**Background**

A national clearance organisation fits out its own field teams, who still lift unexploded shells by hand. It needs a radio-controlled tracked robot that picks up ordnance and carries it to a demolition pit while the crew stays away. Its small workshop will look after the robots, far from any dealer.

**Goals**

- Carry up to 15 kg, also with the arm at full reach.
- Grip single rounds of 60 mm calibre, and pick them off the ground at least 500 mm ahead of the tracks.
- Seize larger items, up to 300 mm wide, at ground level.
- Drive at 12 km/h or more when empty, and cross 15° slopes with a load.
- Work five hours on a charge at a mean draw of 220 W.
- Show the operator a forward view, and obey from 400 m.

**Constraints**

- Five robots a year.
- Mass 160 kg at most, so that four people can lift one out of a ditch.
- It must pass a gate 1,250 mm wide and stand, empty and ready to travel, on a trailer bed 1,900 mm long.
- 24 V supply, to suit the teams' bench chargers.
- Soft fields, mud, dust and monsoon rain.
- A stop button on the machine, or loss of the radio link, must halt it. No joint may drop its load when power fails.
- Any battery that gives off gas must be ventilated to EN 62485-2.
- Worn running gear must be replaceable with hand tools.
- Parts and labour should stay under US$15,000 a robot. Processes and suppliers are open.

# The design

**What the brief asks of the structure**

1. **Load cases.** The load weighs 15 × 9.81 = 147 N. At full reach, with the boom level, it hangs 980 mm from the shoulder and 1,846 mm from the boom's hinge. On a 15° side slope it also twists the boom, by about 120 N m with the arm's own weight. Over hinge plates 344 mm apart that is 350 N fore and aft, so I design for 400 N. I count the batteries' weight three times for rough ground. If the machine runs into a bank, the tracks push with 1,105 N at peak.

**Staying on top of a soft field**

2. **Long belts.** Two belts, 255 mm wide with 777 mm between end road axles, press on the ground with 1,923 N / (2 × 777 × 255) = 4.9 kPa. Four wheels with 100 × 150 mm footprints would give 32 kPa and sink. Belts, hull and chain gaps add up to 2 × 255 + 516 + 2 × 37 = 1,100 mm. Belts of 330 mm would fill the gate exactly.

3. **A high drive wheel.** The track is a triangle with its driver 450 mm above the ground. In a flat track the driver's centre could sit as low as 98 + 28 = 126 mm, and its open chain would run in the mud.

4. **Drive.** Each 36 N m gearmotor works through 15 and 19 teeth and gives 44 N m after losses. At the belt's 103 mm radius that is 427 N a track, 854 N in all. A 15° slope asks 498 N, and rolling about 190 N. At the peak of 57 N m the chain pulls 1,480 N, 63.5 mm from the bearing's middle: 94 N m on a 25 mm C45 journal is 61 MPa.

**Reaching far from a short machine**

5. **A telescopic arm on a boom.** At the same slope, a fixed arm of the same reach would stand 450 × cos 50° = 289 mm further forward. Parked, that makes about 1,980 mm, too long for the trailer; on the move, the load would tip the robot with 147 N × 0.289 m = 42 N m more. So a 30 mm square tube slides 450 mm out of a 40 mm one. At full reach 115 mm stays in the nylon liner, and the tube bends with about 145 N m, or 80 MPa.

6. **Linear actuators at the joints.** Self-locking screws hold each joint when power fails.

| Axis | Needed | Available |
|---|---|---|
| Lift | under 600 N m | 1,280 N m |
| Shoulder | about 185 N m | 220 N m |
| Reach | about 1,000 N, mostly liner friction | 3,000 N |
| Wrist | 47 N m | 62 N m |

   The three main hinges share a 16 mm shoulder screw and a flanged bronze bush.

7. **Batteries as counterweight.** At full reach the load tips the robot about its first road wheel with 147 N × 1.354 m = 199 N m. The batteries, 33 kg and 702 mm behind that wheel, hold it down with 227 N m. Lithium cells would weigh less than half, but they cost more, and without the missing weight at the rear the robot would tip sooner. Mass and run time call for them even so.

**Two ways to hold a shell**

8. **Gripper for rounds.** A screw pulls two parallelogram fingers shut. Each crank gets 1,450 N at 17 mm, which leaves 1,450 × 17 / 90 = 274 N at the finger. To carry 75 N each, the rubber pads need a friction coefficient of 0.27. Two V pads on each finger hold a long shell against twist.

9. **Clamp for larger items.** Two toothed jaws slide on 20 mm chromed rods and open to 325 mm, where switches halt each one 4 mm short of its stop. Each screw nut gives 1,290 N. Friction of the cocked jaw leaves perhaps 650 N at the teeth, still to be tested; half the load's weight is 74 N.

10. **Ropes lift the clamp.** A separate actuator would add about 3.4 kg and its cost. Two wire ropes hang the clamp on the boom instead, so it can't rise without the boom.

**Power, gas and rain**

11. **Supply.** Two 12 V, 55 Ah sealed lead batteries hold 1,320 Wh; five hours at 220 W take 1,100 Wh. They stand in a closed well. Boost charging needs 28 × 0.05 × 12 × 8 × 55 / 1,000 = 7.4 cm² of opening; the inlets have 13 cm² and the outlets 11 cm².

12. **Stopping.** The button cuts the brakes' and contactor's supply and, separately, the motor controller's enable. A watchdog, too, cuts brakes and contactor when the radio falls silent.

13. **Cables.** Eight leads end in coded M16 plugs, so any one can be changed alone. Ties lead them along boom and nose, with a free loop to the hand for the arm's stroke. Two edge clips keep the front bundle away from the open chain. A hand can reach the chains from above, through the 37 mm gaps beside the hull and over the deck's edge into the belts' loops, so each needs a screwed-on cover. It must shut the chain in on its outer side too and reach below it at both ends, yet come off past the sprockets' hubs; its shape is still to be worked out. The radios sit in a plastic motorcycle top case, through which their aerials work.

**Making five a year**

No piece can repay its own tooling.

- Frame, boom and arm: S235 tube, sawn and coped, with laser-cut plates; welded, then painted. Bush seats are reamed after welding.
- Hull and boxes: 5052 aluminium sheet, laser-cut, bent and welded, to save mass.
- Finger links and fingers: milled from 7075 plate.
- Shafts and pins: turned from C45; bearing journals are ground.
- Slide liner: sintered PA12 in two like halves. Shims picked at assembly take up the tubes' tolerance.
- Bought: snow-track belts, drivers, wheels, motors, actuators, bearings, top case and electrics.

**Putting it together**

1. Weld and paint the frames; ream the seats and press in the bushes.
2. Fit axles, inner wheels and drive shafts, then hull frame and hull.
3. Fit motors and chains; jack screws tension the chains.
4. Fit rear deck, batteries and front deck. Wire the power shelf in the open; its hood carries no wires and goes on last.
5. Fit boom base and top case, then lift actuator and boom.
6. Build arm, slide and hand on the bench, and hang them on the boom.
7. Hang the clamp and rig its ropes.
8. Tie and plug in the leads. Slide the rear axles 25 mm forward, put on the belts, then the outer wheels, and tension.

For service, slide the rear axle forward and take off the outer wheels; then the belt comes off.

**Does it meet the brief?**

The model that follows still lacks the chain covers, and the tilt sensor, lithium battery and lighter chassis asked for below. All hold up its release; the covers and the tilt sensor must be fitted and the sensor's limits set before any trial.

- 15 kg at full reach: met by every arm joint, by 19% at the shoulder, the tightest; the fingers' hold on so heavy a load is to be tested.
- 60 mm rounds: met for size; grip on muddy shells to be tested.
- Ground pick-up: met for reach, about 640 mm ahead of the tracks with the boom down. The hand then leans about 20° from upright, so how a shell that lies flat settles in the pads is to be tested.
- 300 mm items: met for width, 325 mm, and for ground level, which the jaws touch with the clamp about 5° below its drawn position; the jaws' hold is to be tested.
- Speed: met, 387 rpm × 648 mm = 15 km/h.
- 15° slopes with a load: met for thrust. With the arm fully out I estimate tipping at 18°, and below 15° once the lithium battery takes 16 × 9.81 × 0.702 = 110 N m off the counterweight, so the arm is drawn in before driving. A tilt sensor must be added to the controller's board, so that it can limit reach and speed on slopes, at angles still to be worked out with braking and the lighter battery; only then is it known whether the laden robot stays upright at 15° with the arm drawn in, and how firmly it stands on the level with the arm out.
- Five hours: missed with aged batteries, to be tested with new ones. The rated 1,320 Wh leaves 17%, but lead batteries give less when they are emptied in five hours, and less again with age: about 1,320 × 0.85 × 0.8 = 898 Wh. A 60 Ah lithium iron phosphate battery must replace them, with 25.6 × 60 × 0.8 = 1,229 Wh when aged; it has to feed the track motors with 2 × 92 A throughout a climb and 2 × 120 A at peak. This and the teams' chargers are to be checked.
- Forward view and 400 m range: camera fitted; range to be tested.
- Mass: missed. I estimate 181 kg, 13% over, much of it in batteries and chassis. The lithium battery saves about 16 kg; another 5 kg, the weight of the chain covers and a reserve for errors in my estimate must come out of the chassis, whose strength then has to be worked out again. The first robot must be weighed.
- Gate: met, 1,100 mm. Trailer: met, about 1,690 mm with the arm drawn in and 50° down.
- 24 V: met for voltage; whether the teams' chargers suit the lithium battery is to be checked.
- Soft ground, mud, dust and rain: to be tested.
- Halting: to be tested. The brakes stop the robot at about 0.6 g, which could tip it with a load or the arm out, so the controller then allows only 0.5 m/s, a limit to be worked out again for the lighter battery.
- Holding without power: to be tested under load; the joints have self-locking screws, and the tracks spring brakes.
- Ventilation: met for the lead batteries, 11 cm² against 7.4 cm²; the lithium battery gives off no gas in normal use.
- Hand-tool service: met by bolted wheels and flange bearings, drive shafts that lift out with their drivers, and screw-tensioned belts and chains.
- Cost: not costed; parts and labour must be priced and added up against the US$15,000 before release. Trade running gear, rope lift and tool-free processes serve it; the lithium battery adds to it.

design.py (build123d, millimetres) builds the pieces and their assembly, and ends with product, the parts list, where each made piece names the folder of its shop programs. Its other words: bodies: what moves as one, the first standing still; joins: how the copies of a body hold; joints: a tree, each at 0 in the pose drawn; loops: pins that close a linkage; couples: gears, screws, belts and cables; cables: drawn only; order: each copy with the way it comes from, and how far; show: about six seconds of the product at work; carries: the load of its use; yearly: how many are made in a year; spec: the ratings, loads, sizes and flows of such a product; drives: what moves each axis; tools: tool points with their payload. Part 1 of 5:

FILE: design.py
"""Tracked bomb recovery robot: two triangular tracks, a boom with a telescopic arm and gripper, and a ground clamp that hangs on the boom's ropes."""
import math
from functools import cache

from build123d import *


X, Y, Z = Vector(1, 0, 0), Vector(0, 1, 0), Vector(0, 0, 1)
SIDES = (-1, 1)  # left, right
FACING = (1, -1)  # left, right in the frames of arm, hand and clamp, whose y points forward
UP = (Align.CENTER, Align.CENTER, Align.MIN)
DOWN = (Align.CENTER, Align.CENTER, Align.MAX)

# Stock: box tube (width, height, wall), plate, and play
TUBE_40, TUBE_30, TUBE_25 = (40, 40, 2), (30, 30, 2), (25, 25, 2)
TUBE_30_40, TUBE_40_25, TUBE_25_40, TUBE_90_50 = (30, 40, 2), (40, 25, 2), (25, 40, 2), (90, 50, 3)
THIN, PLATE, THICK = 3, 4, 6
END_PLAY, PIVOT_PLAY, PIN_PLAY = 0.2, 0.5, 0.8  # between machined faces; beside a welded ring; under a pin's clip
RUNNING, SEAT_PLAY = 0.05, 0.02  # come off a shaft that turns or slides, and off one that a bearing is pushed onto
CLEAR = {3: 3.4, 4: 4.5, 5: 5.5, 6: 6.6, 8: 9, 10: 11, 12: 13.5, 14: 15.5}
SLENDER, PIN_CENTRE, SHAFT_CENTRE = 3, 2, 4  # longer than so many diameters is turned on a centre
PRESS, LOOSE = -0.03, 0.03  # reamers under and over size, for bought pins
OVERSIZE = 0.03  # a bought bush is so much larger than its H7 seat
TAP_DRILL = {3: 2.5, 4: 3.3, 5: 4.2, 6: 5, 8: 6.8, 10: 8.5, 12: 10.2}
COARSE = {3: 0.5, 4: 0.7, 5: 0.8, 6: 1, 8: 1.25, 10: 1.5, 12: 1.75, 14: 2}

# Tracks; places are (y, z)
WIDTH, TRACK_W = 1100, 255
TRACK_X = (WIDTH - TRACK_W) / 2
TRACK_PITCH, TRACK_ROWS, BELT_T = 72, 34, 10
TREAD, TREAD_STEP, TREADS = (22, 23, 18), 37, 7  # along, across, high
STUD, STUD_STEP = (14, 28, 9), 89
RIB, RIB_AT = (4, TRACK_W - 6, 2), (17, 25, 47, 55)
COG, COG_X = (20, 28, 16), 53  # drive lugs inside the belt
DRIVER_TEETH, DRIVER_HEX, DRIVER_X, DRIVER_T, DRIVER_HUB = 9, 27, 31, 12, 42
DRIVER_R = DRIVER_TEETH * TRACK_PITCH / math.tau - BELT_T / 2
WHEEL_D, WHEEL_W, WHEEL_HUB = 120, 28, 40
ROAD_Z = WHEEL_D / 2 + BELT_T + TREAD[2]
DRIVE, IDLER = (50, 450), (-452, 176)
ROAD_FRONT, ROAD_STEP, ROAD_AXLES = -362, 259, 4  # the first stands close under the idler, against the arm's tipping moment
AXLES = [IDLER, *[(ROAD_FRONT + k * ROAD_STEP, ROAD_Z) for k in range(ROAD_AXLES)]]
AXLE_D, AXLE_PLAY, AXLE_LEAD, AXLE_HOLE, AXLE_SCREW, AXLE_TAP = 20, 0.04, 0.4, 20.3, 12, 28  # for 6004 bearings; the bolts are tightened to 70 N m
AXLE_SLEEVE, AXLE_BODY, WASHER = (28, 3), 30, (37, 21, 3)  # what the bolts clamp the plates on: a tube, or at the rear axle shoulders and ISO 7089 washers
PLATE_GAP = 124  # between the two plates of a track
PLATE_X, PLATE_OUT = (PLATE_GAP + THIN) / 2, PLATE_GAP / 2 + THIN
AXLE_SHORT = 1.5  # an axle ends so far inside each wheel's hub, so that its bolts clamp the hubs
AXLE_L = 2 * (PLATE_OUT + WHEEL_HUB - AXLE_SHORT)
REAR_AXLE_L, AXLE_GRIP = AXLE_L + 2 * WASHER[2], PLATE_GAP - 2 * WASHER[2] - END_PLAY
PLATE_ARCH, PLATE_EAR, EAR_HALF, ARCH_RUN = 100, 70, 18, 46  # the lower edge stays 56 above the drive lugs between the axles
PLATE_NOSE = [(-470, 160, 12), (-470, 196, 12)]
PLATE_BACK = [(353, PLATE_ARCH, 8), (353, 66, 4), (438, 66, 3), (438, 110, 3), (402, 126, 40), (116, 470, 15), (-24, 470, 20), (-432, 210, 40)]  # 25 inside the drive lugs
TRACK_WINDOWS = [[(-288, 152), (206, 152), (206, 292), (116, 400), (-55, 400), (-288, 252)], [(-420, 172), (-376, 128), (-345, 128), (-345, 200), (-376, 200)]]
PLATE_RIB, PLATE_RIB_W = [(-310, 0), (-58, 152), (124, 152), (244, 0)], 25  # (y, height over the cross tubes); it holds the inner plate flat under the chain's pull
WEB_Y, WEB_Z, WEB_T, WEB_HOLE, WEB_HOLES = (-335, 380), 130, 2, 80, 6  # it joins the two plates into a beam
WEB_TAB, WEB_TABS = 30, (-250, 25, 300)
SLACKEN, TAKE_UP = 25, 20  # the rear axle's travel: forward it gives the belt 41 of slack, and back it takes up 33
TENSION_Y, TENSION_X, TENSION_BAR, TENSION_SCREW = 361, 30, (30, 10), 80  # a spanner reaches the screws under the plates' last arch

# Track drive
SHAFT_D, MOTOR_SHAFT_D = 25, 20
KEYS = {25: (8, 7, 4), 20: (6, 6, 3.5)}  # DIN 6885: width, height, depth in the shaft
KEY_L = 20
UNIT_BOLTS, UNIT_H, UNIT_FLANGE, UNIT_RING, UNIT_GRUB = 99, 35.8, 14, (1.7, 33.7), 30.8  # UCFL205; inner ring's start and diameter
CHAIN_PITCH, CHAIN_ROLLER, CHAIN_LINKS, CHAIN_X, CHAIN_SLOPE = 12.7, 8.51, 56, 278, 20  # ISO 606 08B-1
BIG_TEETH, SMALL_TEETH, SPROCKET_T, SPROCKET_L, SPROCKET_SCREW = 19, 15, 7.2, 28, 14
BIG_HUB, SMALL_HUB = 60, 45
KEY_GAP = 14  # the tooth gap of the large sprocket under which its key lies
SHAFT_HEX = PLATE_OUT + UNIT_RING[0]
SHAFT_IN, SHAFT_OUT = TRACK_X - CHAIN_X + 6, PLATE_OUT + UNIT_H + 3
KEY_AT = 10  # from the chain's plane
SHAFT_KEY = CHAIN_X + KEY_AT - TRACK_X
MOTOR_OFFSET, MOTOR_SCREWS = 55, [(-36, -36), (-36, 36), (75, -34), (75, 34)]  # a socket passes beside chain and sprocket
GEARBOX_R, GEARBOX_T, MOTOR_TRAVEL = 58, 38, 10
MOTOR_CAN, BRAKE = (108, 137), (87, 42)  # diameter and length
JACK_BLOCK, JACK_GAP, JACK_SCREW = (40, 30, 8), 15, 40  # the screw pushes the motor along its slots

# Chassis and nose frame
CROSS_Y, CROSS_Z = (-320, 240), 236  # rear one
RAIL_X, RAIL_Y, RAIL_Z = 196, (-345, 460), CROSS_Z + 40
BEARER_Y, BATTERY_BEARER_Y, HULL_BOLT_Y = (-255, 175), 430, (-195, 115)  # all but the front bearer
CRUSH_TUBE, CRUSH_WELD = (16, 2.5, 40), 1.5  # welded into countersinks where a bolt passes, and dressed flush
TIE, TIE_X, NOSE_CABLE = (3.6, 1.1), (-219, -62, 49, 219), (23.5, 16, 3.5)  # the cable's place on the nose bar, and its radius
LOOM_CLIP, LOOM_R, LOOM_RUN = (12, 9, 2), 9.2, 28  # an edge clip's width, legs and wall; the radius of the loom that it holds, and its straight run to each side
NOSE, NOSE_HALF, NOSE_RAIL_Z, NOSE_HOLE = (-485, 242), 238, 239, 10
POST_X, BRIDGE_Z = 151, 387
GUSSET_X, GUSSET_SPLAY = 119, 27
CAMERA_FRAME, CAMERA_Y, CAMERA_Z, CAMERA_SCREWS, LENS_UP = (112, 76, 2), -494, 334, 56, 6
FRAME_HOLE = (4, 5.5)  # in the camera frame's corners: diameter, and distance from the edges

# Hull
HULL_HALF, HULL_Y, HULL_Z = 258, (-275, 195), (RAIL_Z + 20, 470)
TAIL_HALF, TAIL_Y, TAIL_FLANGE = 176, 485, 30  # the battery well behind the hull
SHEET, HULL_FLANGE, BEND_RELIEF, DRIP_EDGE = 2, 35, 1.5, 3  # bend reliefs are welded shut, and decks and shelf are bedded on non-setting sealant
DRAIN, DRAINS = 8, [(s * x, y) for s in SIDES for x, y in ((236, -222), (236, 140), (158, 466))]  # in the floor
KNEE_Y, GLACIS = -150, 16
HULL_BROW = HULL_Z[1] - (KNEE_Y - HULL_Y[0]) * math.tan(math.radians(GLACIS))
DECK_Z = HULL_Z[1] + SHEET
DECK_SCREW_X, DECK_SCREW_Y, FOOT_SCREW_Y = 238, (-110, 20), (85, 175)
DECK_SEAM, DECK_LAP = (45, 46), (30, 56)  # the deck over the motors lifts off by itself
PLINTH_HALF, PLINTH_Y, PLINTH_LIP = 139, (-296, 20), (-320, 432)
BATTERY, BATTERY_Y = (138, 229, 208), 340
STRAP_W, STRAP_SCREW_X, STRAP_FOOT, BATTERY_PLAY = 30, 152, 160, 0.8
BATTERY_PAD = (6, 4)  # thickness, free and squeezed
HATCH_W, HATCH_Y = 2 * (TAIL_HALF - TAIL_FLANGE), (BATTERY_Y - 142, BATTERY_Y + 120)
SHELF_W, SHELF_Y, SHELF_Z, SHELF_NOTCH = 296, (BATTERY_Y - 141, BATTERY_Y + 124), 573, (266, 19)
WELL_Y = BATTERY_Y - BATTERY[1] / 2 - BATTERY_PLAY - SHEET / 2  # a wall shuts the batteries' gas off from motors and switchgear
WELL_SEAL = (10, 6, 4)  # between wall and shelf: width, and thickness free and squeezed
INLET, INLETS = (44, 8), [(s * 156, BATTERY_Y + r * 45) for s in SIDES for r in SIDES]  # 13 cm2 in the well's floor; EN 62485-2 asks 7.4 on boost charge
OUTLET, OUTLET_STEP, OUTLETS, OUTLET_Z = (40, 6), 48, 5, SHELF_Z - 10  # 11 cm2 in the box's back, at the top of the well
VISOR = (250, 16, 15)  # over the outlets: width, flange and overhang
BOX_HALF, BOX_Y, BOX_TOP, BOX_T, BOX_FLANGE = 150, (BATTERY_Y - 145, BATTERY_Y + 145), 828, 1.5, 24
BOX_SCREW_X, BOX_SCREW_Y = 161, (BATTERY_Y - 80, BATTERY_Y + 80)
BOX_SEAL, SEAL_SQUEEZE = (2.5, 1.5, 7), 0.5  # edge trim on the back: crown, thickness and depth of its lips
SWITCH_X, SWITCH_Z, ISOLATOR_SCREWS = 65, 760, 48
VENT_D, VENTS = 12, [(s * 118, 795) for s in SIDES]
POWER_PARTS = {name: ((x, BATTERY_Y + y), size) for name, x, y, size in (
    ("controller", -64, -47, (120, 124, 55)), ("contactor", 85, -70, (66, 46, 66)), ("fuse", 56, 90, (130, 36, 32)), ("fuse block", -80, 88, (70, 44, 30)))}  # place and size
FUSE_STEP = (20, 14)
GLAND_D, GLAND_THREAD, GLAND_NUT, RISERS = 20, 14, (26, 6), [(x, BATTERY_Y + 10) for x in (35, 75)]  # minus and plus pass the shelf gas-tight
SOCKET_D, LEAD_SOCKET_D, LEAD_PLUG = 20, 16, (20, 52)
DECK_SOCKETS = {name: (x, 82) for name, x in (("grip", -150), ("wrist", -115), ("reach", -70), ("shoulder", -35))}  # in the rear deck
BACK_SOCKETS = {name: (x, z) for name, x, z in (("left jaw", -232, 385), ("right jaw", -198, 385), ("camera", -232, 420), ("lift", -198, 420))}  # (x, z) in the hull's back

# Top case: rows of height, half width, front, rear
CASE_WIDEST, CASE_WALL, CASE_Z = -75, 3, DECK_Z + SHEET
CASE_BASE = [(CASE_Z, 140, -288, 15), (500, 157, -306, 26), (535, 172, -321, 35), (568, 181, -330, 39)]
CASE_RIM = [(566, 188, -340, 44), (576, 192, -345, 46), (598, 192, -344, 46), (608, 189, -339, 44)]
CASE_LID = [(608, 186, -334, 42), (645, 183, -319, 41), (682, 173, -288, 38), (715, 160, -236, 33), (738, 146, -168, 26), (751, 128, -96, 16)]
CASE_CREST = [(-92, -305), (92, -305), (118, 60), (-118, 60)]
REFLECTOR = [(-66, 618), (66, 618), (112, 686), (-112, 686)]
REFLECTOR_SCREW, CASE_LOCK = (76, 656, 8), (640, 24)  # across, height and head; height and diameter
CASE_SCREWS = [(s * x, y) for s in SIDES for x, y in ((97, -128), (50, -12))]
CABLE_SLOT, SLOT_Y, CASE_SPACER = (156, 26), -48, 8
TRAY = [(-92, -218, 12), (92, -218, 12), (118, -150, 30), (118, 2, 28), (-118, 2, 28), (-118, -150, 30)]
TRAY_Z = CASE_Z + CASE_WALL + CASE_SPACER
BOARD, BOARD_Y, BOARD_HOLES, STANDOFF = (160, 110, 1.6), -155, (150, 100), 10
RADIO, RADIO_AT = (56, 34, 16), [(-98, -66), (98, -66)]
AXIS_PLUGS = {"clamp": (-52, ("left jaw", "right jaw")), "lift": (-22, ("lift",)), "arm": (9, ("shoulder", "reach")), "hand": (47, ("wrist", "grip"))}  # on the board's rear edge, each with its own number of poles
AXIS_PLUG_Y, SUPPLY_PLUG, LOGIC_PLUG = 48, (71, 22), (73, 3)
SIDE_PLUGS = {"camera": (-73, 6), "video": (-73, -9), "receiver": (-73, -26), "traction": (-50, -49), "stop loop": (73, -16), "right brake": (73, -35), "left brake": (62, -49)}  # plugs that are alike are wired alike

# Main pivots: shoulder screw, bush, ring and boss; rings and bosses are set in their holes on a mandrel before they are welded
PIVOT_D, PIVOT_THREAD, PIVOT_TIP, PIVOT_HEAD = 16, 12, 18, (19, 8)
PIVOT_TAP = PIVOT_TIP + 4
BUSH = (16, 22, 16, 28, 3)  # ISO 2795: bore, outside, length, flange, flange thickness
RING, BOSS = (34, 13), (25, 38)
PIVOT_GRIP = BUSH[2] + 2 * PIVOT_PLAY
RING_AT = PIVOT_PLAY + BUSH[4] + RING[1] / 2  # from the boss's face to the ring's middle
EYE_PIN, EYE_W, LUG_HOLE, LUG_R, LUG_SHORT, LUG_LONG = 10, 25, 10.4, 12, 22, 36
LUG_X = (EYE_W + 1 + THICK) / 2

# Boom
BOOM_PIVOT = (130, 620)
BOOM_X, BOOM_Z, BOOM_Y, BOOM_TUBE = 190, 982, (-657, 155), (30, 2)
FOOT, BEAM_HALF, BASE_POST_X, BASE_TOP = (58, 114), 225, 145, 712
BEAM_Z = DECK_Z + THICK + 20
LEG_EYE_X = BOOM_X - 15 - THICK / 2
LEG_Z = BOOM_PIVOT[1] + 30
FRONT_BAR_Y, REAR_BAR_Y, COPE_30, COPE_25 = -637, -195, 7, 10  # a cope's centre lies so far beyond the tube's end
BOOM_VENT = (3, 60)  # diameter, and distance from the tube's rear end
STAY, STAY_Y = (22, 2), (BOOM_Y[0], BOOM_PIVOT[0] - 20)  # the second tube under each side tube
STAY_Z = BOOM_Z - (BOOM_TUBE[0] + STAY[0]) / 2
BOOM_TIE_Y, BOOM_CABLE = (-235, -560), (3.6, 18.2, 3.5)  # the two cables' place on the left tube, and their radius
BRACE = (-200, 785, 32)  # front end, low end, width
LIFT_BAR, LIFT_BAR_L = (-622, BOOM_Z - 27.5), 150
ROPE_X, ROPE_TOP = 91, (-688, 973)
LIFT_FOOT = (NOSE[0] - 20 - LUG_SHORT, BRIDGE_Z)
LIFT_HEAD, LUG_LEG = (FRONT_BAR_Y + 59, BOOM_Z + 20), 10  # the head's eye, and the legs by which the long lugs straddle the rear bar
LIFT_CLOSED, LIFT_STROKE = 505, 250

# Arm; places are (along, up) from the shoulder
SHOULDER, ARM_SLOPE, LUG_TIP = (-735, 1080), 50, (-772, 1116)
ARM_TUBE, CHEEK_X, CHEEK_TOP = (-255, 186), 22, 62
CHEEK = [(-262, -14, 8), (-60, -36, 80), (108, -30, 28), (100, CHEEK_TOP, 25), (-262, CHEEK_TOP, 0), (-262, 50, 2), (-280, 50, 9), (-280, 30, 9), (-262, 30, 2)]
STRAPS, STRAP_L = (-244, 8), 36
TRUNNION_FACE = CHEEK_X - PLATE / 2 + BOSS[1]
TRUNNION_PAD = (56, 8)  # it spreads the boss's moment to the arm tube's walls
HORN, HORN_LUG, HORN_WEB, HORN_FOOT = (-115, 40), 12, (24, 12), (52, 44)  # foot: distance from the eye, width
HORN_X = CHEEK_X + PLATE / 2 + HORN_LUG + LUG_X - THICK / 2
SHOULDER_FOOT = (REAR_BAR_Y, BOOM_Z + 12.5 + LUG_LONG)
SHOULDER_CLOSED, SHOULDER_STROKE = 440, 175
SHOULDER_TIES, SHOULDER_CABLE = (190, 350), (-21.5, 0, 3.5)  # the reach lead's place on the actuator's tube, and its radius
REACH_UP, REACH_CLOSED, REACH_STROKE, REACH_SCREW = 40, 590, 450, -270
GREASE_SCREW, GREASE_AT = 5, -78  # it shuts the hole by which the slide is greased
LINER_BORE, LINER_WALL, LINER_L, LINER_FLANGE, LINER_PARTING = 30.3, 2, 170, 4, 1.6  # two halves
LINER_PEG, LINER_PEGS, PEG_HOLE = (17.4, 3.6), (55, 85), 18  # two pegs on each half stand right through the arm tube's wall, and the slide keeps them there
SHIM, SHIM_AT = (9, 166, 0.8), 8.5  # picked from sheet of 0.3 to 1.5 to suit the two tubes as measured
SLIDE, SADDLE, SADDLE_RAKE = (-375, 245), (158, 214), 40
PACKER, PACKER_AT = (26, 22), 222  # between fork and saddle
WRIST, WRIST_PIN, WRIST_TILT = (232, REACH_UP), 10, 5
FORK_X, ROD_D = 17, 25
WRIST_BUSH = (10, 16, 8, 22, 3)  # ISO 2795
MAST_T, MAST_DEPTH, MAST_HEAD, MAST_ROOT = 10, 20, (-54, 108), 46  # its root is let into the saddle's top for so long
WRIST_CLOSED, WRIST_STROKE, SMALL_PIN, SMALL_ROD, SMALL_TUBE = 240, 130, 6, 20, 30
COLLAR, COLLAR_AT = (38, 3.5, 46), 158
COLLAR_TIE, COLLAR_CABLE, COLLAR_RUN = -18, (3.6, 22.2, 3.5), 40  # the tie's and the two hand leads' places on the collar, their radius, and their run to each side

# Hand; places are (along, up) from the wrist, or (across, along) in the palm
PALM_X, PALM_UP, PALM_GAP = -16, 25.5, 15
PALM_REAR, BLOCK_HALF = 96, 27
PALM = [(28, PALM_REAR, 4), (70, 179, 14), (0, 187, 150), (-70, 179, 14), (-28, PALM_REAR, 4)]
PALM_SCREW, PALM_SCREWS, PALM_POSTS, POST_D = 6, (21, 103.5), (39, 143), 12
NECK_X = (FORK_X + PLATE + PIVOT_PLAY + WRIST_BUSH[4], -34.5)
NECK = [(-16, -18, 14), (100, -20, 20), (138, 6, 0), (138, 15, 0), (-16, 15, 14)]
CLEVIS, CLEVIS_FOOT = (85, 57), (100, 128)
GRIP_SCREWS, GRIP_SCREW_L = 10, 54
PIVOT_INNER, PIVOT_OUTER, PIVOT_ALONG, LINK_PIN, LINK_PIN_L = 24, 46, 165, 5, 22
LINK_L, LINK_W, LINK_T, SPLAY = 90, 14, 14.2, 12
LINK_STEP = (76, 35, 0.6)  # at the outer link's knuckle end: place, slant and depth
CRANK, CRANK_TURN, CRANK_T, PULL_L, PULL_PIN = 17, 19, 7.6, 30, 4
NUT_PIN, NUT_L, NUT_W = 12.5, 12, 35
KNUCKLE_SCREWS = [(20, -3), (20, -19)]
FINGER = [(10, -29, 2), (30, -29, 4), (78, -1, 3), (78, 6.7, 1), (10, 6.7, 1)]
FINGER_POCKET = [(35, -21, 3.2), (69, -0.5, 3.2), (35, -0.5, 3.2)]
PAD_PLATE, PAD_SCREWS, PAD_TAP = (64, 50), (28, 56), 8  # its width and screws
PAD, PAD_V, PAD_AT = (62, 7, 20), (2, 15), 15  # length, thickness and width; the V's floor and flank angle
POCKET_DEPTH, ROUND_AT, PAD_SQUEEZE = 4, 45, 0.4

# Clamp; places are (forward, up) from the jaw screws
CLAMP_AT, CLAMP_SLOPE = (-682, 192), 25
GUIDE_D, GUIDE_LEAD, GUIDE_AT, GUIDE_TAP, END_X, END_TUBE = 20, 0.4, 47, 18, 271, (-125, 68)
GUIDE_HALF, GUIDE_FLOAT = END_X + 12.5 - 2, 0.5  # the front rod is set to the jaws in its wider seats
SWING_X = (END_X - 12.5 - PLATE / 2, END_X + 12.5 + PLATE / 2)
SWING_LAP, SWING_R = -78, 27
JAW_X, JAW_BAR, JAW_BOSS = 192, (-70, 190), (30, 44)
JAW_BUSH = (23, 20)  # ISO 3547, lined with PTFE so that a cocked jaw still slides; two in each boss
JAW_CHANNEL, JAW_FLANGE, TOOTH, TOOTH_DEPTH, TEETH = (120, 322), 26, 38, 7, 3
JAW_NUT, NUT_BLOCK, NUT_LOCK = (16, 28), 30, 6
JAW_SWITCH, SWITCH_SCREWS = (52, 16, 8), (-6, 6)  # under the end tube; it sees the nut block 4 before the open stop
ROPE_LOW = (12, 20 + LUG_SHORT)
GEAR_X, GEAR_T, GEAR_SCREWS = 344, 25, [(u, w) for u in (-17, 17) for w in (-16, 6)]
GEAR_CASE, JAW_MOTOR, JAW_MOTOR_AT = [(-52, 96, 5), (-52, 20, 10), (-26, -30, 8), (28, -30, 8), (28, 96, 5)], (70, 88), (-12, 60)
MOTOR_PLATE, GEAR_COVER = (50, 45, 5), ([(0, 0, 11), (0, 34, 17)], 5)
COLLAR_X, COUPLING_COLLAR, JAW_SCREW_L, JAW_SCREW_IN = END_X - 12.5 - BUSH[4] - END_PLAY, (24, 6), 260, 16
CAP, CAP_EDGE, JAW_SHAFT, JAW_FLAT = (26, 8), 4, 8, 3


def sin(angle):
    return math.sin(math.radians(angle))


def cos(angle):
    return math.cos(math.radians(angle))


def middle(ends):
    return (ends[0] + ends[1]) / 2


def span(ends):
    return ends[1] - ends[0]


def at(x, y, z, up=Z, way=None):
    """The place of a piece whose z points along up and whose x points along way."""
    return Plane((x, y, z), x_dir=way or (Y if abs(up.X) > 0.9 else X), z_dir=up).location


def across(x, y=0, z=0, out=1):
    """The place of a side plate, drawn in (y, z), or of a piece whose axis runs across the robot."""
    return at(x, y, z, X * out, Y)


def sloped(y, z, slope):
    """A frame whose y points forward and down by slope."""
    return at(0, y, z, Vector(0, -sin(slope), cos(slope)), -X)


def aimed(x, foot, head, way=X):
    """The place of an actuator with its rear eye at foot and its rod toward head."""
    return at(x, *foot, Vector(0, head[0] - foot[0], head[1] - foot[1]).normalized(), way)


def point(frame, x, y, z):
    return (frame * Pos(x, y, z)).position


def heading(frame, way):
    return point(frame, *way) - frame.position


def outline(corners, radius=0):
    """A polygon from corners (x, y) or (x, y, radius)."""
    with BuildSketch(mode=Mode.PRIVATE) as sketch:
        with BuildLine():
            Polyline(*[c[:2] for c in corners], close=True)
        make_face()
        for c in corners:
            if r := c[2] if len(c) > 2 else radius:
                fillet(sketch.vertices().sort_by_distance((*c[:2], 0))[0], r)
    return sketch.sketch


def tangents(circles):
    """The direction of the outward normal on the line from each circle (x, y, r) to the next, anticlockwise."""
    return [math.degrees(math.atan2(b[1] - a[1], b[0] - a[0]) - math.acos((a[2] - b[2]) / math.dist(a[:2], b[:2]))) for a, b in zip(circles, circles[1:] + circles[:1])]


def on_circle(circle, angle):
    return circle[0] + circle[2] * cos(angle), circle[1] + circle[2] * sin(angle)


def wrapped(circles):
    """The shape that a band makes round circles (x, y, r), listed anticlockwise; r = 0 is a corner."""
    normals = tangents(circles)
    with BuildSketch(mode=Mode.PRIVATE) as sketch:
        with BuildLine():
            for k, circle in enumerate(circles):
                come, go = normals[k - 1], normals[k]
                if circle[2]:
                    ThreePointArc(on_circle(circle, come), on_circle(circle, come + (go - come) % 360 / 2), on_circle(circle, go))
                Line(on_circle(circle, go), on_circle(circles[(k + 1) % len(circles)], go))
        make_face()
    return sketch.sketch


def folded(line, t):
    """The section of a bent sheet that lies to the left of line, with an inner radius of one thickness."""
    points = [Vector(p) for p in line]
    runs = [(b - a).normalized() for a, b in zip(points, points[1:])]
    right, left = [], []
    for k, p in enumerate(points):
        a, b = runs[max(k - 1, 0)], runs[min(k, len(runs) - 1)]
        q, turn = p + Z.cross(a + b) * (t / (1 + a.dot(b))), a.cross(b).Z
        radii = (0, 0) if abs(turn) < 1e-6 else (2 * t, t) if turn > 0 else (t, 2 * t)
        right.append((p.X, p.Y, radii[0]))
        left.append((q.X, q.Y, radii[1]))
    return outline(right + left[::-1])


def drill(d, *places, axis=Z, depth=None):
    """Holes in the piece being built: right through along axis, or from each place along axis for depth."""
    with Locations(*[at(*(*p, 0)[:3], axis) for p in places]):
        Cylinder(d / 2, depth or 2000, align=UP if depth else Align.CENTER, mode=Mode.SUBTRACT)


def blind_thread(d, place, axis, depth):
    """A tapped hole in the piece being built, drilled three pitches deeper."""
    drill(d, place, axis=axis, depth=depth)
    drill(TAP_DRILL[d], place, axis=axis, depth=depth + 3 * COARSE[d])


def centre_hole(d, z, way):
    """The lathe's centre hole in the end at z of the piece being built."""
    with Locations(at(0, 0, z, Z * way)):
        Cone(d / 2, 0, d * cos(30), align=UP, mode=Mode.SUBTRACT)


def countersink(d, z, *places, way=1):
    """Seats for ISO 10642 heads in the face at z of the piece being built."""
    drill(CLEAR[d], *places)
    with Locations(*[at(*p, z, Z * way) for p in places]):
        Cone(0.5 * d, 1.12 * d, 0.62 * d, align=DOWN, mode=Mode.SUBTRACT)


def hexagon(flats):
    with BuildSketch(mode=Mode.PRIVATE) as sketch:
        RegularPolygon(flats / 2, 6, major_radius=False)
    return sketch.sketch


def flat(shape, t, holes=()):
    """A cut plate about z = 0, with holes (d, x, y)."""
    with BuildPart(mode=Mode.PRIVATE) as plate:
        extrude(shape, t / 2, both=True)
        for d, x, y in holes:
            drill(d, (x, y))
    return plate.part


def oblong(w, h, radius=0):
    return outline([(-w / 2, -h / 2), (w / 2, -h / 2), (w / 2, h / 2), (-w / 2, h / 2)], radius)


def disc(d):
    with BuildSketch(mode=Mode.PRIVATE) as sketch:
        Circle(d / 2)
    return sketch.sketch


def box_tube(section, length, mitres=(0, 0)):
    """A sawn length of box tube along z, about its middle."""
    w, h, wall = section
    with BuildPart(mode=Mode.PRIVATE) as tube:
        with BuildSketch():
            RectangleRounded(w, h, 2 * wall)
            RectangleRounded(w - 2 * wall, h - 2 * wall, wall, mode=Mode.SUBTRACT)
        extrude(amount=length / 2 + w, both=True)
        for end, mitre in zip(SIDES, mitres):
            split(bisect_by=Plane((0, 0, end * length / 2), z_dir=(end * sin(mitre), 0, -end * cos(mitre))))
    return tube.part


def turned(profile):
    """A turned piece from its half section (r, z)."""
    with BuildPart(mode=Mode.PRIVATE) as piece:
        revolve(Plane.XZ * outline(profile), Axis.Z)
    return piece.part


def sleeve(outside, inside, length, edge=0.5):
    """A ring about z = 0 with its four edges broken."""
    with BuildPart(mode=Mode.PRIVATE) as ring:
        Cylinder(outside / 2, length)
        Cylinder(inside / 2, length, mode=Mode.SUBTRACT)
        if edge:
            chamfer(ring.edges().filter_by(GeomType.CIRCLE), edge)
    return ring.part


# ---------------------------------------------------------------- standard parts
HEX_HEADS = {5: (8, 3.5), 6: (10, 4), 8: (13, 5.3), 10: (16, 6.4), 14: (21, 8.8)}
FLANGE_HEADS = {8: (13, 8.1, 18, 1.2), 10: (15, 9.2, 22.3, 1.5), 12: (16, 11.5, 26.6, 1.8)}  # DIN 6921
NUTS = {8: (13, 6.8, 9.2), 10: (16, 8.4, 11.4), 14: (21, 12.8, 17)}
KEY_SIZES = {3: 2.5, 4: 3, 5: 4, 6: 5, 8: 6}
CAP_HEADS = {3: 5.5, 4: 7, 5: 8.5, 6: 10, 8: 13}
E_CLIPS = {5: (11, 0.7), 8: (16, 1)}  # DIN 6799, by groove diameter
GROOVES = {6: 5, 10: 8}


def make_hex_bolt(d, length):
    with BuildPart() as bolt:
        extrude(hexagon(HEX_HEADS[d][0]), HEX_HEADS[d][1])
        Cylinder(d / 2, length, align=DOWN)
    return bolt.part


def make_flange_bolt(d, length):
    flats, height, flange, edge = FLANGE_HEADS[d]
    with BuildPart() as bolt:
        extrude(hexagon(flats), height)
        Cylinder(flange / 2, edge, align=UP)
        Cylinder(d / 2, length, align=DOWN)
    return bolt.part


def make_cap_screw(d, length):
    with BuildPart() as screw:
        Cylinder(CAP_HEADS[d] / 2, d, align=UP)
        extrude(Plane.XY.offset(d) * hexagon(KEY_SIZES[d]), -0.55 * d, mode=Mode.SUBTRACT)
        Cylinder(d / 2, length, align=DOWN)
    return screw.part


def make_button_screw(d, length):
    with BuildPart() as screw:
        revolve(Plane.XZ * outline([(0, -length), (d / 2, -length), (d / 2, 0), (0.875 * d, 0), (0.875 * d, 0.08 * d), (0.62 * d, 0.55 * d, 0.4 * d), (0, 0.55 * d)]), Axis.Z)
        extrude(Plane.XY.offset(0.55 * d) * hexagon(KEY_SIZES[d] - 1), -0.35 * d, mode=Mode.SUBTRACT)
    return screw.part


def make_countersunk_screw(d, length):
    with BuildPart() as screw:
        Cone(0.5 * d, 1.12 * d, 0.62 * d, align=DOWN)
        Cylinder(d / 2, length, align=DOWN)
        extrude(hexagon(KEY_SIZES[d] - 1), -0.4 * d, mode=Mode.SUBTRACT)
    return screw.part


def make_set_screw(d, length):
    with BuildPart() as screw:
        Cylinder(d / 2, length, align=DOWN)
        chamfer(screw.edges().sort_by(Axis.Z)[0], 0.1 * d)
        extrude(hexagon(d / 2), -0.39 * d, mode=Mode.SUBTRACT)
    return screw.part


def make_nut(d, height=None):
    flats, body, locking = NUTS[d]
    with BuildPart() as nut:
        extrude(hexagon(flats), height or body)
        if not height:
            Cylinder(0.47 * flats, locking, align=UP)
        drill(d, (0, 0))
    return nut.part


def make_washer():
    outside, bore, t = WASHER
    return turned([(bore / 2, 0), (outside / 2, 0), (outside / 2, t), (bore / 2, t)])


def make_clinch_nut():
    return turned([(3, -0.9), (4.35, -0.9), (4.35, 0), (5.5, 0), (5.5, 4), (3, 4)])


def make_e_clip(groove):
    outside, t = E_CLIPS[groove]
    with BuildPart() as clip:
        with BuildSketch():
            Circle(outside / 2)
            Circle(groove / 2, mode=Mode.SUBTRACT)
            Rectangle(outside, 0.82 * groove, align=(Align.MIN, Align.CENTER), mode=Mode.SUBTRACT)
        extrude(amount=t)
    return clip.part


def make_rod(d, length, align=UP):
    with BuildPart() as rod:
        Cylinder(d / 2, length, align=align)
        chamfer(rod.edges().filter_by(GeomType.CIRCLE), 0.08 * d)
    return rod.part


def make_flanged_bush(size):
    bore, outside, length, flange, t = size
    r = (outside + OVERSIZE) / 2
    return turned([(bore / 2, t - length), (r - 0.4, t - length), (r, t - length + 0.4), (r, 0), (flange / 2, 0), (flange / 2, t), (bore / 2 + 0.4, t), (bore / 2, t - 0.4)])


def make_lead_socket():
    """It stands on the outside of its sheet, at z = 0."""
    r = LEAD_SOCKET_D / 2
    with BuildPart() as socket:
        revolve(Plane.XZ * outline([(0, -14), (5, -14), (5, -9), (r, -9), (r, 11), (r - 0.5, 11.5), (6, 11.5), (6, 4), (0, 4)]), Axis.Z)
        extrude(hexagon(20), 3)
        with Locations((6, 0, 4)):
            Box(2, 1.6, 7.5, align=UP)  # coding key
    return socket.part


def make_lead_plug():
    r, length = LEAD_PLUG[0] / 2, LEAD_PLUG[1]
    with BuildPart() as plug:
        revolve(Plane.XZ * outline([(0, 4.5), (5.8, 4.5), (5.8, 11.5), (LEAD_SOCKET_D / 2, 11.5), (LEAD_SOCKET_D / 2, 4.5), (r, 4.5), (r, 17), (r - 1.5, 18), (r - 1.5, length - 14), (r - 0.5, length - 13), (r - 0.5, length - 3), (5, length), (0, length)]), Axis.Z)
        with Locations((6, 0, 4.5)):
            Box(2.4, 2, 7, align=UP, mode=Mode.SUBTRACT)
    return plug.part


def make_vent_plug():
    with BuildPart() as vent:
        extrude(hexagon(17), 3)
        Cylinder(8, 7, align=UP)
        Cylinder(VENT_D / 2, 8, align=DOWN)
        drill(6, (0, 0, 4.5), axis=-Z, depth=13)
        drill(1.5, (0, 0, 4), axis=X)  # the membrane lies behind these
    return vent.part


def make_gland():
    """It stands on its sealing ring, at z = 0."""
    r = GLAND_D / 2
    with BuildPart() as gland:
        revolve(Plane.XZ * outline([(0, -GLAND_THREAD), (r, -GLAND_THREAD), (r, 0), (12, 0), (12, 27, 4), (0, 27)]), Axis.Z)
        for z, high in ((1, 5.5), (7.5, 10)):  # body and dome nut
            extrude(Plane.XY.offset(z) * hexagon(25), high)
        drill(13, (0, 0))
    return gland.part


def make_lock_nut(d, flats, height):
    return flat(hexagon(flats), height, [(d, 0, 0)])


def make_rope_bush():
    r, half = LUG_HOLE / 2, THICK / 2  # it keeps the rope off a lug's cut edge
    return turned([(3.8, -half - 1.5), (r - 0.3, -half - 1.5), (r + 0.4, -half), (r, -half), (r, half), (r + 1.2, half), (r + 1.2, half + 1.5), (3.8, half + 1.5)])


def make_standoff():
    with BuildPart() as standoff:
        extrude(hexagon(5.5), STANDOFF)
        Cylinder(1.5, 6, align=DOWN)
        drill(3, (0, 0, STANDOFF), axis=-Z, depth=7)
    return standoff.part


# ---------------------------------------------------------------- tracks and their drive
def pitch_radius(teeth):
    return CHAIN_PITCH / 2 / math.sin(math.pi / teeth)


def chain_lay():
    """Centre distance of the closed chain, and the angle of its runs to the line of centres."""
    centres = CHAIN_LINKS * CHAIN_PITCH / 3
    for _ in range(8):
        lean = math.degrees(math.asin((pitch_radius(BIG_TEETH) - pitch_radius(SMALL_TEETH)) / centres))
        centres = (CHAIN_LINKS - BIG_TEETH * (0.5 + lean / 180) - SMALL_TEETH * (0.5 - lean / 180)) * CHAIN_PITCH / 2 / cos(lean)
    return centres, lean


CHAIN_CENTRES, CHAIN_LEAN = chain_lay()
CHAIN_RUN = CHAIN_CENTRES * cos(CHAIN_LEAN) / CHAIN_PITCH  # in pitches
MOTOR = (DRIVE[0] - CHAIN_CENTRES * cos(CHAIN_SLOPE), DRIVE[1] - CHAIN_CENTRES * sin(CHAIN_SLOPE))
SHAFT_TURN = 270 + CHAIN_SLOPE - CHAIN_LEAN + KEY_GAP * 360 / BIG_TEETH
MOTOR_TURN = 270 + CHAIN_SLOPE - CHAIN_LEAN + CHAIN_RUN % 1 * 360 / SMALL_TEETH


def belt_wheels(more):
    """The four wheels that the belt bends round, so much larger in radius."""
    return [(*DRIVE, DRIVER_R + more), *[(*AXLES[k], WHEEL_D / 2 + more) for k in (0, 1, -1)]]


def on_belt(rows):
    """The place on the belt's middle line so many rows past the first drive lug: x along the belt, z out of it."""
    wheels = belt_wheels(BELT_T / 2)
    normals = tangents(wheels)
    arcs = [math.radians((normals[k] - normals[k - 1]) % 360) * w[2] for k, w in enumerate(wheels)]
    runs = [math.dist(on_circle(w, normals[k]), on_circle(wheels[(k + 1) % 4], normals[k])) for k, w in enumerate(wheels)]
    length = sum(arcs) + sum(runs)
    first = math.radians((SHAFT_TURN + 180 / DRIVER_TEETH - normals[-1]) % (360 / DRIVER_TEETH)) * wheels[0][2]
    s = (first + rows * length / TRACK_ROWS) % length
    for k, wheel in enumerate(wheels):
        if s <= arcs[k] + runs[k] + 1e-9:
            angle, on = normals[k - 1] + math.degrees(min(s, arcs[k]) / wheel[2]), max(s - arcs[k], 0)
            y, z = on_circle(wheel, angle)
            return at(0, y - on * sin(angle), z + on * cos(angle), Vector(0, cos(angle), sin(angle)), Vector(0, -sin(angle), cos(angle)))
        s -= arcs[k] + runs[k]


def lug(size, taper):
    """A rubber lug that stands on z = 0 and roots 3 deep in the belt."""
    along, wide, high = size
    with BuildPart(mode=Mode.PRIVATE) as block:
        extrude(Plane.XZ * outline([(-along / 2, -3), (along / 2, -3), (along / 2 - taper, high), (taper - along / 2, high)]), wide / 2, both=True)
    return block.part


def make_track():
    tread, stud, rib, cog = lug(TREAD, 4), lug(STUD, 2), lug(RIB, 0.5), lug(COG, 4)
    lugs = []
    for row in range(TRACK_ROWS):
        here, between = on_belt(row), on_belt(row + 0.5)
        lugs += [here * Pos(0, (k - TREADS // 2) * TREAD_STEP, BELT_T / 2) * tread for k in range(TREADS)]
        lugs += [between * Pos(0, k * STUD_STEP, BELT_T / 2) * stud for k in (-1, 0, 1)]
        lugs += [on_belt(row + s / TRACK_PITCH) * Pos(0, 0, BELT_T / 2) * rib for s in RIB_AT]
        lugs += [here * at(0, s * COG_X, -BELT_T / 2, -Z) * cog for s in SIDES]
    with BuildPart() as track:
        extrude(Plane.YZ * wrapped(belt_wheels(BELT_T)), TRACK_W / 2, both=True)
        extrude(Plane.YZ * wrapped(belt_wheels(0)), TRACK_W / 2, both=True, mode=Mode.SUBTRACT)
        add(lugs)
    return track.part


def make_track_driver():
    with BuildPart() as driver:
        Cylinder(DRIVER_HUB / 2, SHAFT_HEX - END_PLAY, align=UP)
        with Locations((0, 0, DRIVER_X)):
            Cylinder(DRIVER_R, DRIVER_T)
        with BuildSketch(Plane.XY.offset(DRIVER_X - DRIVER_T / 2)):
            Circle(DRIVER_R - 18)
            Circle(DRIVER_HUB / 2 + 6, mode=Mode.SUBTRACT)
            with PolarLocations(DRIVER_R / 2, DRIVER_TEETH):
                Rectangle(DRIVER_R, 6, mode=Mode.SUBTRACT)
        extrude(amount=7, mode=Mode.SUBTRACT)  # pockets between the ribs
        with BuildSketch(Plane.XY.offset(DRIVER_X)):
            with PolarLocations(DRIVER_R - 11, DRIVER_TEETH):
                RectangleRounded(18, 26, 5)
        extrude(amount=PLATE_GAP / 2 - 3 - DRIVER_X)  # teeth, which push the belt's drive lugs
        extrude(hexagon(DRIVER_HEX + 0.1), SHAFT_HEX, mode=Mode.SUBTRACT)
    return driver.part


def make_wheel():
    r, w, hub = WHEEL_D / 2, WHEEL_W / 2, WHEEL_HUB / 2 - 2
    half = [(17.05, 10.1), (15.05, 10.1), (15.05, hub), (27, hub), (29, 4), (r - 14, 4), (r - 12, w), (r, w, 3)]
    with BuildPart() as wheel:
        revolve(Plane.XZ * outline(half + [(c[0], -c[1], *c[2:]) for c in half[::-1]]), Axis.Z)
        with PolarLocations(r - 22.5, 6):
            Hole(7)
    return wheel.part


def make_wheel_bearing():
    hub = WHEEL_HUB / 2
    return turned([(AXLE_D / 2, -hub), (15, -hub), (15, -10), (17, -10), (17, 10), (15, 10), (15, hub), (AXLE_D / 2, hub)])


def make_axle():
    """It passes through closed holes; its two bolts clamp hubs and plates against the sleeve."""
    with BuildPart() as axle:
        Cylinder((AXLE_D - AXLE_PLAY) / 2, AXLE_L)
        chamfer(axle.edges().filter_by(GeomType.CIRCLE), AXLE_LEAD)
        for s in SIDES:
            blind_thread(AXLE_SCREW, (0, 0, s * AXLE_L / 2), Z * -s, AXLE_TAP)
    return axle.part


def make_axle_sleeve():
    """It is welded between the plates, with a mandrel through their holes."""
    d, wall = AXLE_SLEEVE
    return sleeve(d, d - 2 * wall, PLATE_GAP, 0)


def make_rear_axle():
    """It slides in open slots; its bolts clamp each plate between two washers, against a shoulder."""
    r, body, half, grip = (AXLE_D - SEAT_PLAY) / 2, AXLE_BODY / 2, REAR_AXLE_L / 2, AXLE_GRIP / 2
    end = [(body, grip - 0.5), (body - 0.5, grip), (r, grip), (r, half - 1), (r - 1, half), (0, half)]
    with BuildPart() as axle:
        revolve(Plane.XZ * outline(end + [(x, -z) for x, z in end[::-1]]), Axis.Z)
        for s in SIDES:
            blind_thread(AXLE_SCREW, (0, 0, s * half), Z * -s, AXLE_TAP)
    return axle.part


def make_track_plate():
    ears = [(y + s * run, z, 12) for y, _ in AXLES[1:-1] for s in SIDES for run, z in ((EAR_HALF + ARCH_RUN, PLATE_ARCH), (EAR_HALF, PLATE_EAR))[::-s]]
    rear, reach = AXLES[-1][0] - SLACKEN, 2 * (SLACKEN + TAKE_UP)
    with BuildPart() as plate:
        with BuildSketch():
            add(outline([PLATE_NOSE[0], *ears[1:], *PLATE_BACK, PLATE_NOSE[1]]))
            for window in TRACK_WINDOWS:
                add(outline(window, 12), mode=Mode.SUBTRACT)
            with Locations(*[(y, CROSS_Z) for y in CROSS_Y]):
                RectangleRounded(40.4, 40.4, 4, mode=Mode.SUBTRACT)
            with Locations(*[(y, WEB_Z) for y in WEB_TABS]):
                Rectangle(WEB_TAB + 0.4, WEB_T + 0.4, mode=Mode.SUBTRACT)
            add(wrapped([(rear + k, ROAD_Z, AXLE_HOLE / 2) for k in (0, reach)]), mode=Mode.SUBTRACT)  # the belt keeps the rear axle in this slot
            with Locations((DRIVE[0], DRIVE[1] + 30)):
                SlotCenterToCenter(60, DRIVER_HUB + 4, rotation=90, mode=Mode.SUBTRACT)  # the drive shaft drops in here
        extrude(amount=THIN / 2, both=True)
        drill(AXLE_HOLE, *AXLES[:-1])
        drill(CLEAR[14], *[(DRIVE[0] + s * UNIT_BOLTS / 2, DRIVE[1]) for s in SIDES])
    return plate.part


def make_track_rib():
    """An arch that stands on both cross tubes and passes close under the bearing; one edge is welded to the inner plate."""
    return flat(folded([(CROSS_Y[0] - 20, 0), *PLATE_RIB, (CROSS_Y[1] + 24, 0)], THIN), PLATE_RIB_W)


def make_track_web():
    with BuildPart() as web:
        with BuildSketch():
            with Locations((0, middle(WEB_Y))):
                Rectangle(PLATE_GAP, span(WEB_Y))
            with Locations(*[(0, y) for y in WEB_TABS]):
                Rectangle(2 * PLATE_OUT - 1, WEB_TAB)
        extrude(amount=WEB_T / 2, both=True)
        drill(WEB_HOLE, *[(0, CROSS_Y[0] + (k + 0.5) * span(CROSS_Y) / (WEB_HOLES - 1)) for k in range(WEB_HOLES)])
    return web.part


STAY_ENDS = (WEB_Z + WEB_T / 2, CROSS_Z - 20)


def make_track_stay():
    """It leads the web's side load up into a cross tube."""
    return flat(oblong(PLATE_GAP, span(STAY_ENDS)), WEB_T, [(span(STAY_ENDS) - 40, 0, 0)])


def make_tension_bar():
    return flat(oblong(PLATE_GAP, TENSION_BAR[0]), TENSION_BAR[1], [(10, s * TENSION_X, 0) for s in SIDES])


def keyway():
    """The outline of the drive shaft's keyway, on its floor."""
    wide, _, deep = KEYS[SHAFT_D]
    with BuildSketch(Plane.YZ.offset(SHAFT_D / 2 - deep), mode=Mode.PRIVATE) as slot:
        with Locations((0, SHAFT_KEY)):
            SlotOverall(KEY_L, wide, rotation=90)
    return slot.sketch


def make_drive_shaft():
    with BuildPart() as shaft:
        with Locations((0, 0, -SHAFT_IN)):
            Cylinder((SHAFT_D - SEAT_PLAY) / 2, SHAFT_IN + SHAFT_OUT, align=UP)
        chamfer(shaft.edges().filter_by(GeomType.CIRCLE), 1)
        extrude(hexagon(DRIVER_HEX), SHAFT_HEX, both=True)
        extrude(keyway(), SHAFT_D, dir=X, mode=Mode.SUBTRACT)
        centre_hole(SHAFT_CENTRE, -SHAFT_IN, 1)
        centre_hole(SHAFT_CENTRE, SHAFT_OUT, -1)
    return shaft.part


def make_key():
    wide, high, deep = KEYS[SHAFT_D]
    with BuildPart() as key:
        with BuildSketch(Plane.YZ.offset(SHAFT_D / 2 - deep)):
            SlotOverall(KEY_L, wide, rotation=90)
        extrude(amount=high)
    return key.part


def make_bearing_housing():
    with BuildPart() as housing:
        extrude(wrapped([(-UNIT_BOLTS / 2, 0, 15.5), (0, 0, 34), (UNIT_BOLTS / 2, 0, 15.5), (0, 0, 34)]), UNIT_FLANGE)
        Cone(33, 31, 27, align=UP)
        drill(16, *[(s * UNIT_BOLTS / 2, 0) for s in SIDES])
        revolve(Plane.XZ * outline([(0, 0), (24, 0), (24, 7.5), (17, 7.5), (17, 12), (19.05, 12), (19.05, 20), (17, 20), (17, 24.5), (24, 24.5), (24, 27), (0, 27)]), Axis.Z, mode=Mode.SUBTRACT)
    return housing.part

def make_bearing_ring():
    start, r = UNIT_RING[0], UNIT_RING[1] / 2
    with BuildPart() as ring:
        revolve(Plane.XZ * outline([(SHAFT_D / 2, start), (r, start), (r, 12.05), (19, 12.05), (19, 19.95), (r, 19.95), (r, UNIT_H), (SHAFT_D / 2, UNIT_H)]), Axis.Z)
        drill(6, (0, 0, UNIT_GRUB), axis=Y, depth=r + 1)
    return ring.part


def make_sprocket(teeth, bore, hub):
    pitch, seat = pitch_radius(teeth), 0.505 * CHAIN_ROLLER
    wide, high, deep = KEYS[bore]
    with BuildPart() as sprocket:
        with BuildSketch():
            Circle(pitch + 2.6)
            with PolarLocations(pitch, teeth):
                add(wrapped([(0, 0, seat), (7, -8.6, 0), (7, 8.6, 0)]), mode=Mode.SUBTRACT)
        extrude(amount=SPROCKET_T / 2, both=True)
        Cylinder(hub / 2, SPROCKET_L - SPROCKET_T / 2, align=UP)
        drill(bore, (0, 0))
        Box(bore / 2 + high - deep + 0.3, wide, 3 * SPROCKET_L, align=(Align.MIN, Align.CENTER, Align.CENTER), mode=Mode.SUBTRACT)
        drill(6, (0, 0, SPROCKET_SCREW), axis=Y, depth=hub)
    return sprocket.part


def chain_links():
    """The place of each link; the large sprocket is at the origin and the small one on +x."""
    big, small = (0, 0, pitch_radius(BIG_TEETH)), (CHAIN_CENTRES, 0, pitch_radius(SMALL_TEETH))
    wrap, pins = SMALL_TEETH * (0.5 - CHAIN_LEAN / 180), []
    for s in range(CHAIN_LINKS):
        if s < CHAIN_RUN:
            pins.append(Vector(on_circle(big, 90 - CHAIN_LEAN)) + Vector(cos(CHAIN_LEAN), -sin(CHAIN_LEAN)) * s * CHAIN_PITCH)
        elif s < CHAIN_RUN + wrap:
            pins.append(Vector(on_circle(small, 90 - CHAIN_LEAN - (s - CHAIN_RUN) * 360 / SMALL_TEETH)))
        elif s < 2 * CHAIN_RUN + wrap:
            pins.append(Vector(on_circle(small, CHAIN_LEAN - 90)) - Vector(cos(CHAIN_LEAN), sin(CHAIN_LEAN)) * (s - CHAIN_RUN - wrap) * CHAIN_PITCH)
        else:
            pins.append(Vector(on_circle(big, CHAIN_LEAN - 90 - (s - 2 * CHAIN_RUN - wrap) * 360 / BIG_TEETH)))
    return [at(*(p + q) / 2, Z, q - p) for p, q in zip(pins, pins[1:] + pins[:1])]


def make_chain():
    links = []
    for inside, outside in ((7.75, 11.3), (11.2, 14.5)):
        with BuildPart() as link:
            with BuildSketch():
                SlotCenterToCenter(CHAIN_PITCH, 11.8 if inside < 10 else 10.4)
            extrude(amount=outside / 2, both=True)
            Box(3 * CHAIN_PITCH, CHAIN_PITCH, inside, mode=Mode.SUBTRACT)
            with GridLocations(CHAIN_PITCH, 0, 2, 1):
                Cylinder(CHAIN_ROLLER / 2, inside) if inside < 10 else Cylinder(2.2, 17)
        links.append(link.part)
    with BuildPart() as chain:
        add([place * links[k % 2] for k, place in enumerate(chain_links())])
    return chain.part


def make_track_motor():
    with BuildPart() as motor:
        extrude(wrapped([(*MOTOR_SCREWS[0], 11), (MOTOR_OFFSET, 0, GEARBOX_R), (*MOTOR_SCREWS[1], 11)]), -GEARBOX_T)  # gearbox
        fillet(motor.edges().group_by(Axis.Z)[0], 5)
        with Locations((MOTOR_OFFSET, 0, -GEARBOX_T)):
            Cylinder(MOTOR_CAN[0] / 2, MOTOR_CAN[1], align=DOWN)
            Cylinder(BRAKE[0] / 2, MOTOR_CAN[1] + BRAKE[1], align=DOWN)
        drill(MOTOR_SHAFT_D + 0.1, (0, 0), axis=-Z, depth=30)
        drill(30.1, (0, 0, -10), axis=-Z, depth=12.2)
        drill(8, *MOTOR_SCREWS, axis=-Z, depth=18)
    return motor.part


def make_jack_block():
    """Its edge on x = 0 is welded to the hull's side."""
    high, wide, t = JACK_BLOCK
    return flat(outline([(0, -high / 2), (wide, -12, 6), (wide, 12, 6), (0, high / 2)]), t, [(8, GEARBOX_T / 2, 0)])


def make_track_motor_shaft():
    wide, high, deep = KEYS[MOTOR_SHAFT_D]
    out = CHAIN_X - HULL_HALF + THIN
    with BuildPart() as shaft:
        with Locations((0, 0, -29)):
            Cylinder(MOTOR_SHAFT_D / 2, 29 + out + SPROCKET_L - 2, align=UP)
        with Locations((0, 0, -16.1)):
            Cylinder(15, 12)  # inner ring of the output bearing
        with BuildSketch(Plane.YZ):
            with Locations((0, out + KEY_AT)):
                SlotOverall(KEY_L, wide, rotation=90)
        extrude(amount=MOTOR_SHAFT_D / 2 + high - deep)
    return shaft.part


# ---------------------------------------------------------------- chassis and nose frame
CROSS_L, RAIL_L, BEARER_L, STUB_L = 2 * (TRACK_X + PLATE_OUT + 5), span(RAIL_Y), 2 * RAIL_X - 40, HULL_HALF - RAIL_X - 20
NOSE_RAIL_L, POST_L = CROSS_Y[0] - NOSE[0] - 40, BRIDGE_Z - NOSE[1] - 20
RAIL_HOLES = [y - middle(RAIL_Y) for y in (*CROSS_Y, *HULL_BOLT_Y)]
GUSSET_L = (CROSS_Y[0] - NOSE[0] - 20) / cos(GUSSET_SPLAY) - PLATE / 2 * math.tan(math.radians(GUSSET_SPLAY))
NOSE_GUSSET_EDGE = [(GUSSET_L, BRIDGE_Z + 11), (-14, BRIDGE_Z + 18)]
CLAMP_BOSS_FACE = SWING_X[0] - RING_AT


def frame_tube(length, holes):
    """Box tube with seats for crush tubes, countersunk for their welds."""
    r = CRUSH_TUBE[0] / 2
    with BuildPart(mode=Mode.PRIVATE) as tube:
        add(box_tube(TUBE_40, length))
        drill(2 * r, *[(0, 0, z) for z in holes], axis=Y)
        with Locations(*[at(0, s * TUBE_40[1] / 2, z, Y * s) for z in holes for s in SIDES]):
            Cone(r, r + CRUSH_WELD, CRUSH_WELD, align=DOWN, mode=Mode.SUBTRACT)
    return tube.part


def make_cross_tube():
    return frame_tube(CROSS_L, [s * RAIL_X for s in SIDES])


def make_hull_rail():
    return frame_tube(RAIL_L, RAIL_HOLES)


def make_crush_tube():
    d, wall, length = CRUSH_TUBE
    return sleeve(d, d - 2 * wall, length, 0)


def make_hull_bearer():
    return box_tube(TUBE_40, BEARER_L)


def make_bearer_stub():
    return box_tube(TUBE_40, STUB_L)


def make_nose_rail():
    return box_tube(TUBE_30_40, NOSE_RAIL_L)


def make_nose_bar():
    with BuildPart() as bar:
        add(box_tube(TUBE_40, 2 * NOSE_HALF))
        drill(NOSE_HOLE, (0, 0, TIE_X[0]), axis=-X, depth=TUBE_40[0])  # it vents the capped tube
    return bar.part


def make_nose_cap():
    return flat(oblong(40, 40, 4), PLATE, [(BOSS[0] + 0.2, 0, 0)])


def make_nose_post():
    return box_tube(TUBE_30_40, POST_L, (0, 45))


def make_nose_bridge():
    return box_tube(TUBE_30_40, 2 * POST_X, (-45, 45))


def make_nose_gusset():
    low, (front, rear) = CROSS_Z + 20, NOSE_GUSSET_EDGE
    return flat(outline([(rear[0], low), (14, low), (GUSSET_L, BRIDGE_Z - 11), front, (*rear, 4)]), PLATE)


def make_short_lug():
    """A lug about its hole, with its foot toward -x."""
    return flat(wrapped([(-LUG_SHORT, -LUG_R, 0), (0, 0, LUG_R), (-LUG_SHORT, LUG_R, 0)]), THICK, [(LUG_HOLE, 0, 0)])


def make_camera_plate():
    wide, high, t = CAMERA_FRAME
    top = BRIDGE_Z - 15 - CAMERA_Z
    with BuildPart() as plate:
        extrude(Plane.YZ * folded([(24, top), (0, top), (0, top - high)], t), wide / 2, both=True)
        drill(CLEAR[4], *[(s * CAMERA_SCREWS / 2, 0, -6) for s in SIDES], axis=Y)
        drill(10, (0, 0, -6), axis=Y)  # for the lead
        drill(FRAME_HOLE[0], *[(s * (wide / 2 - FRAME_HOLE[1]), 0, top - high + FRAME_HOLE[1]) for s in SIDES], axis=Y)
    return plate.part


def make_camera_base():
    with BuildPart() as base:
        extrude(oblong(94, 58, 6), 8)
        drill(4, *[(s * CAMERA_SCREWS / 2, -6) for s in SIDES], depth=7.5)
    return base.part


def make_camera_body():
    with BuildPart() as body:
        extrude(Plane.XY.offset(8) * oblong(76, 46, 6), 16)
        fillet(body.edges().group_by(Axis.Z)[-1], 4)
        drill(23, (0, LENS_UP, 20), depth=4)
    return body.part


def make_camera_lens():
    return turned([(0, 20), (11.5, 20), (11.5, 26), (8, 26), (7, 24), (0, 25)])
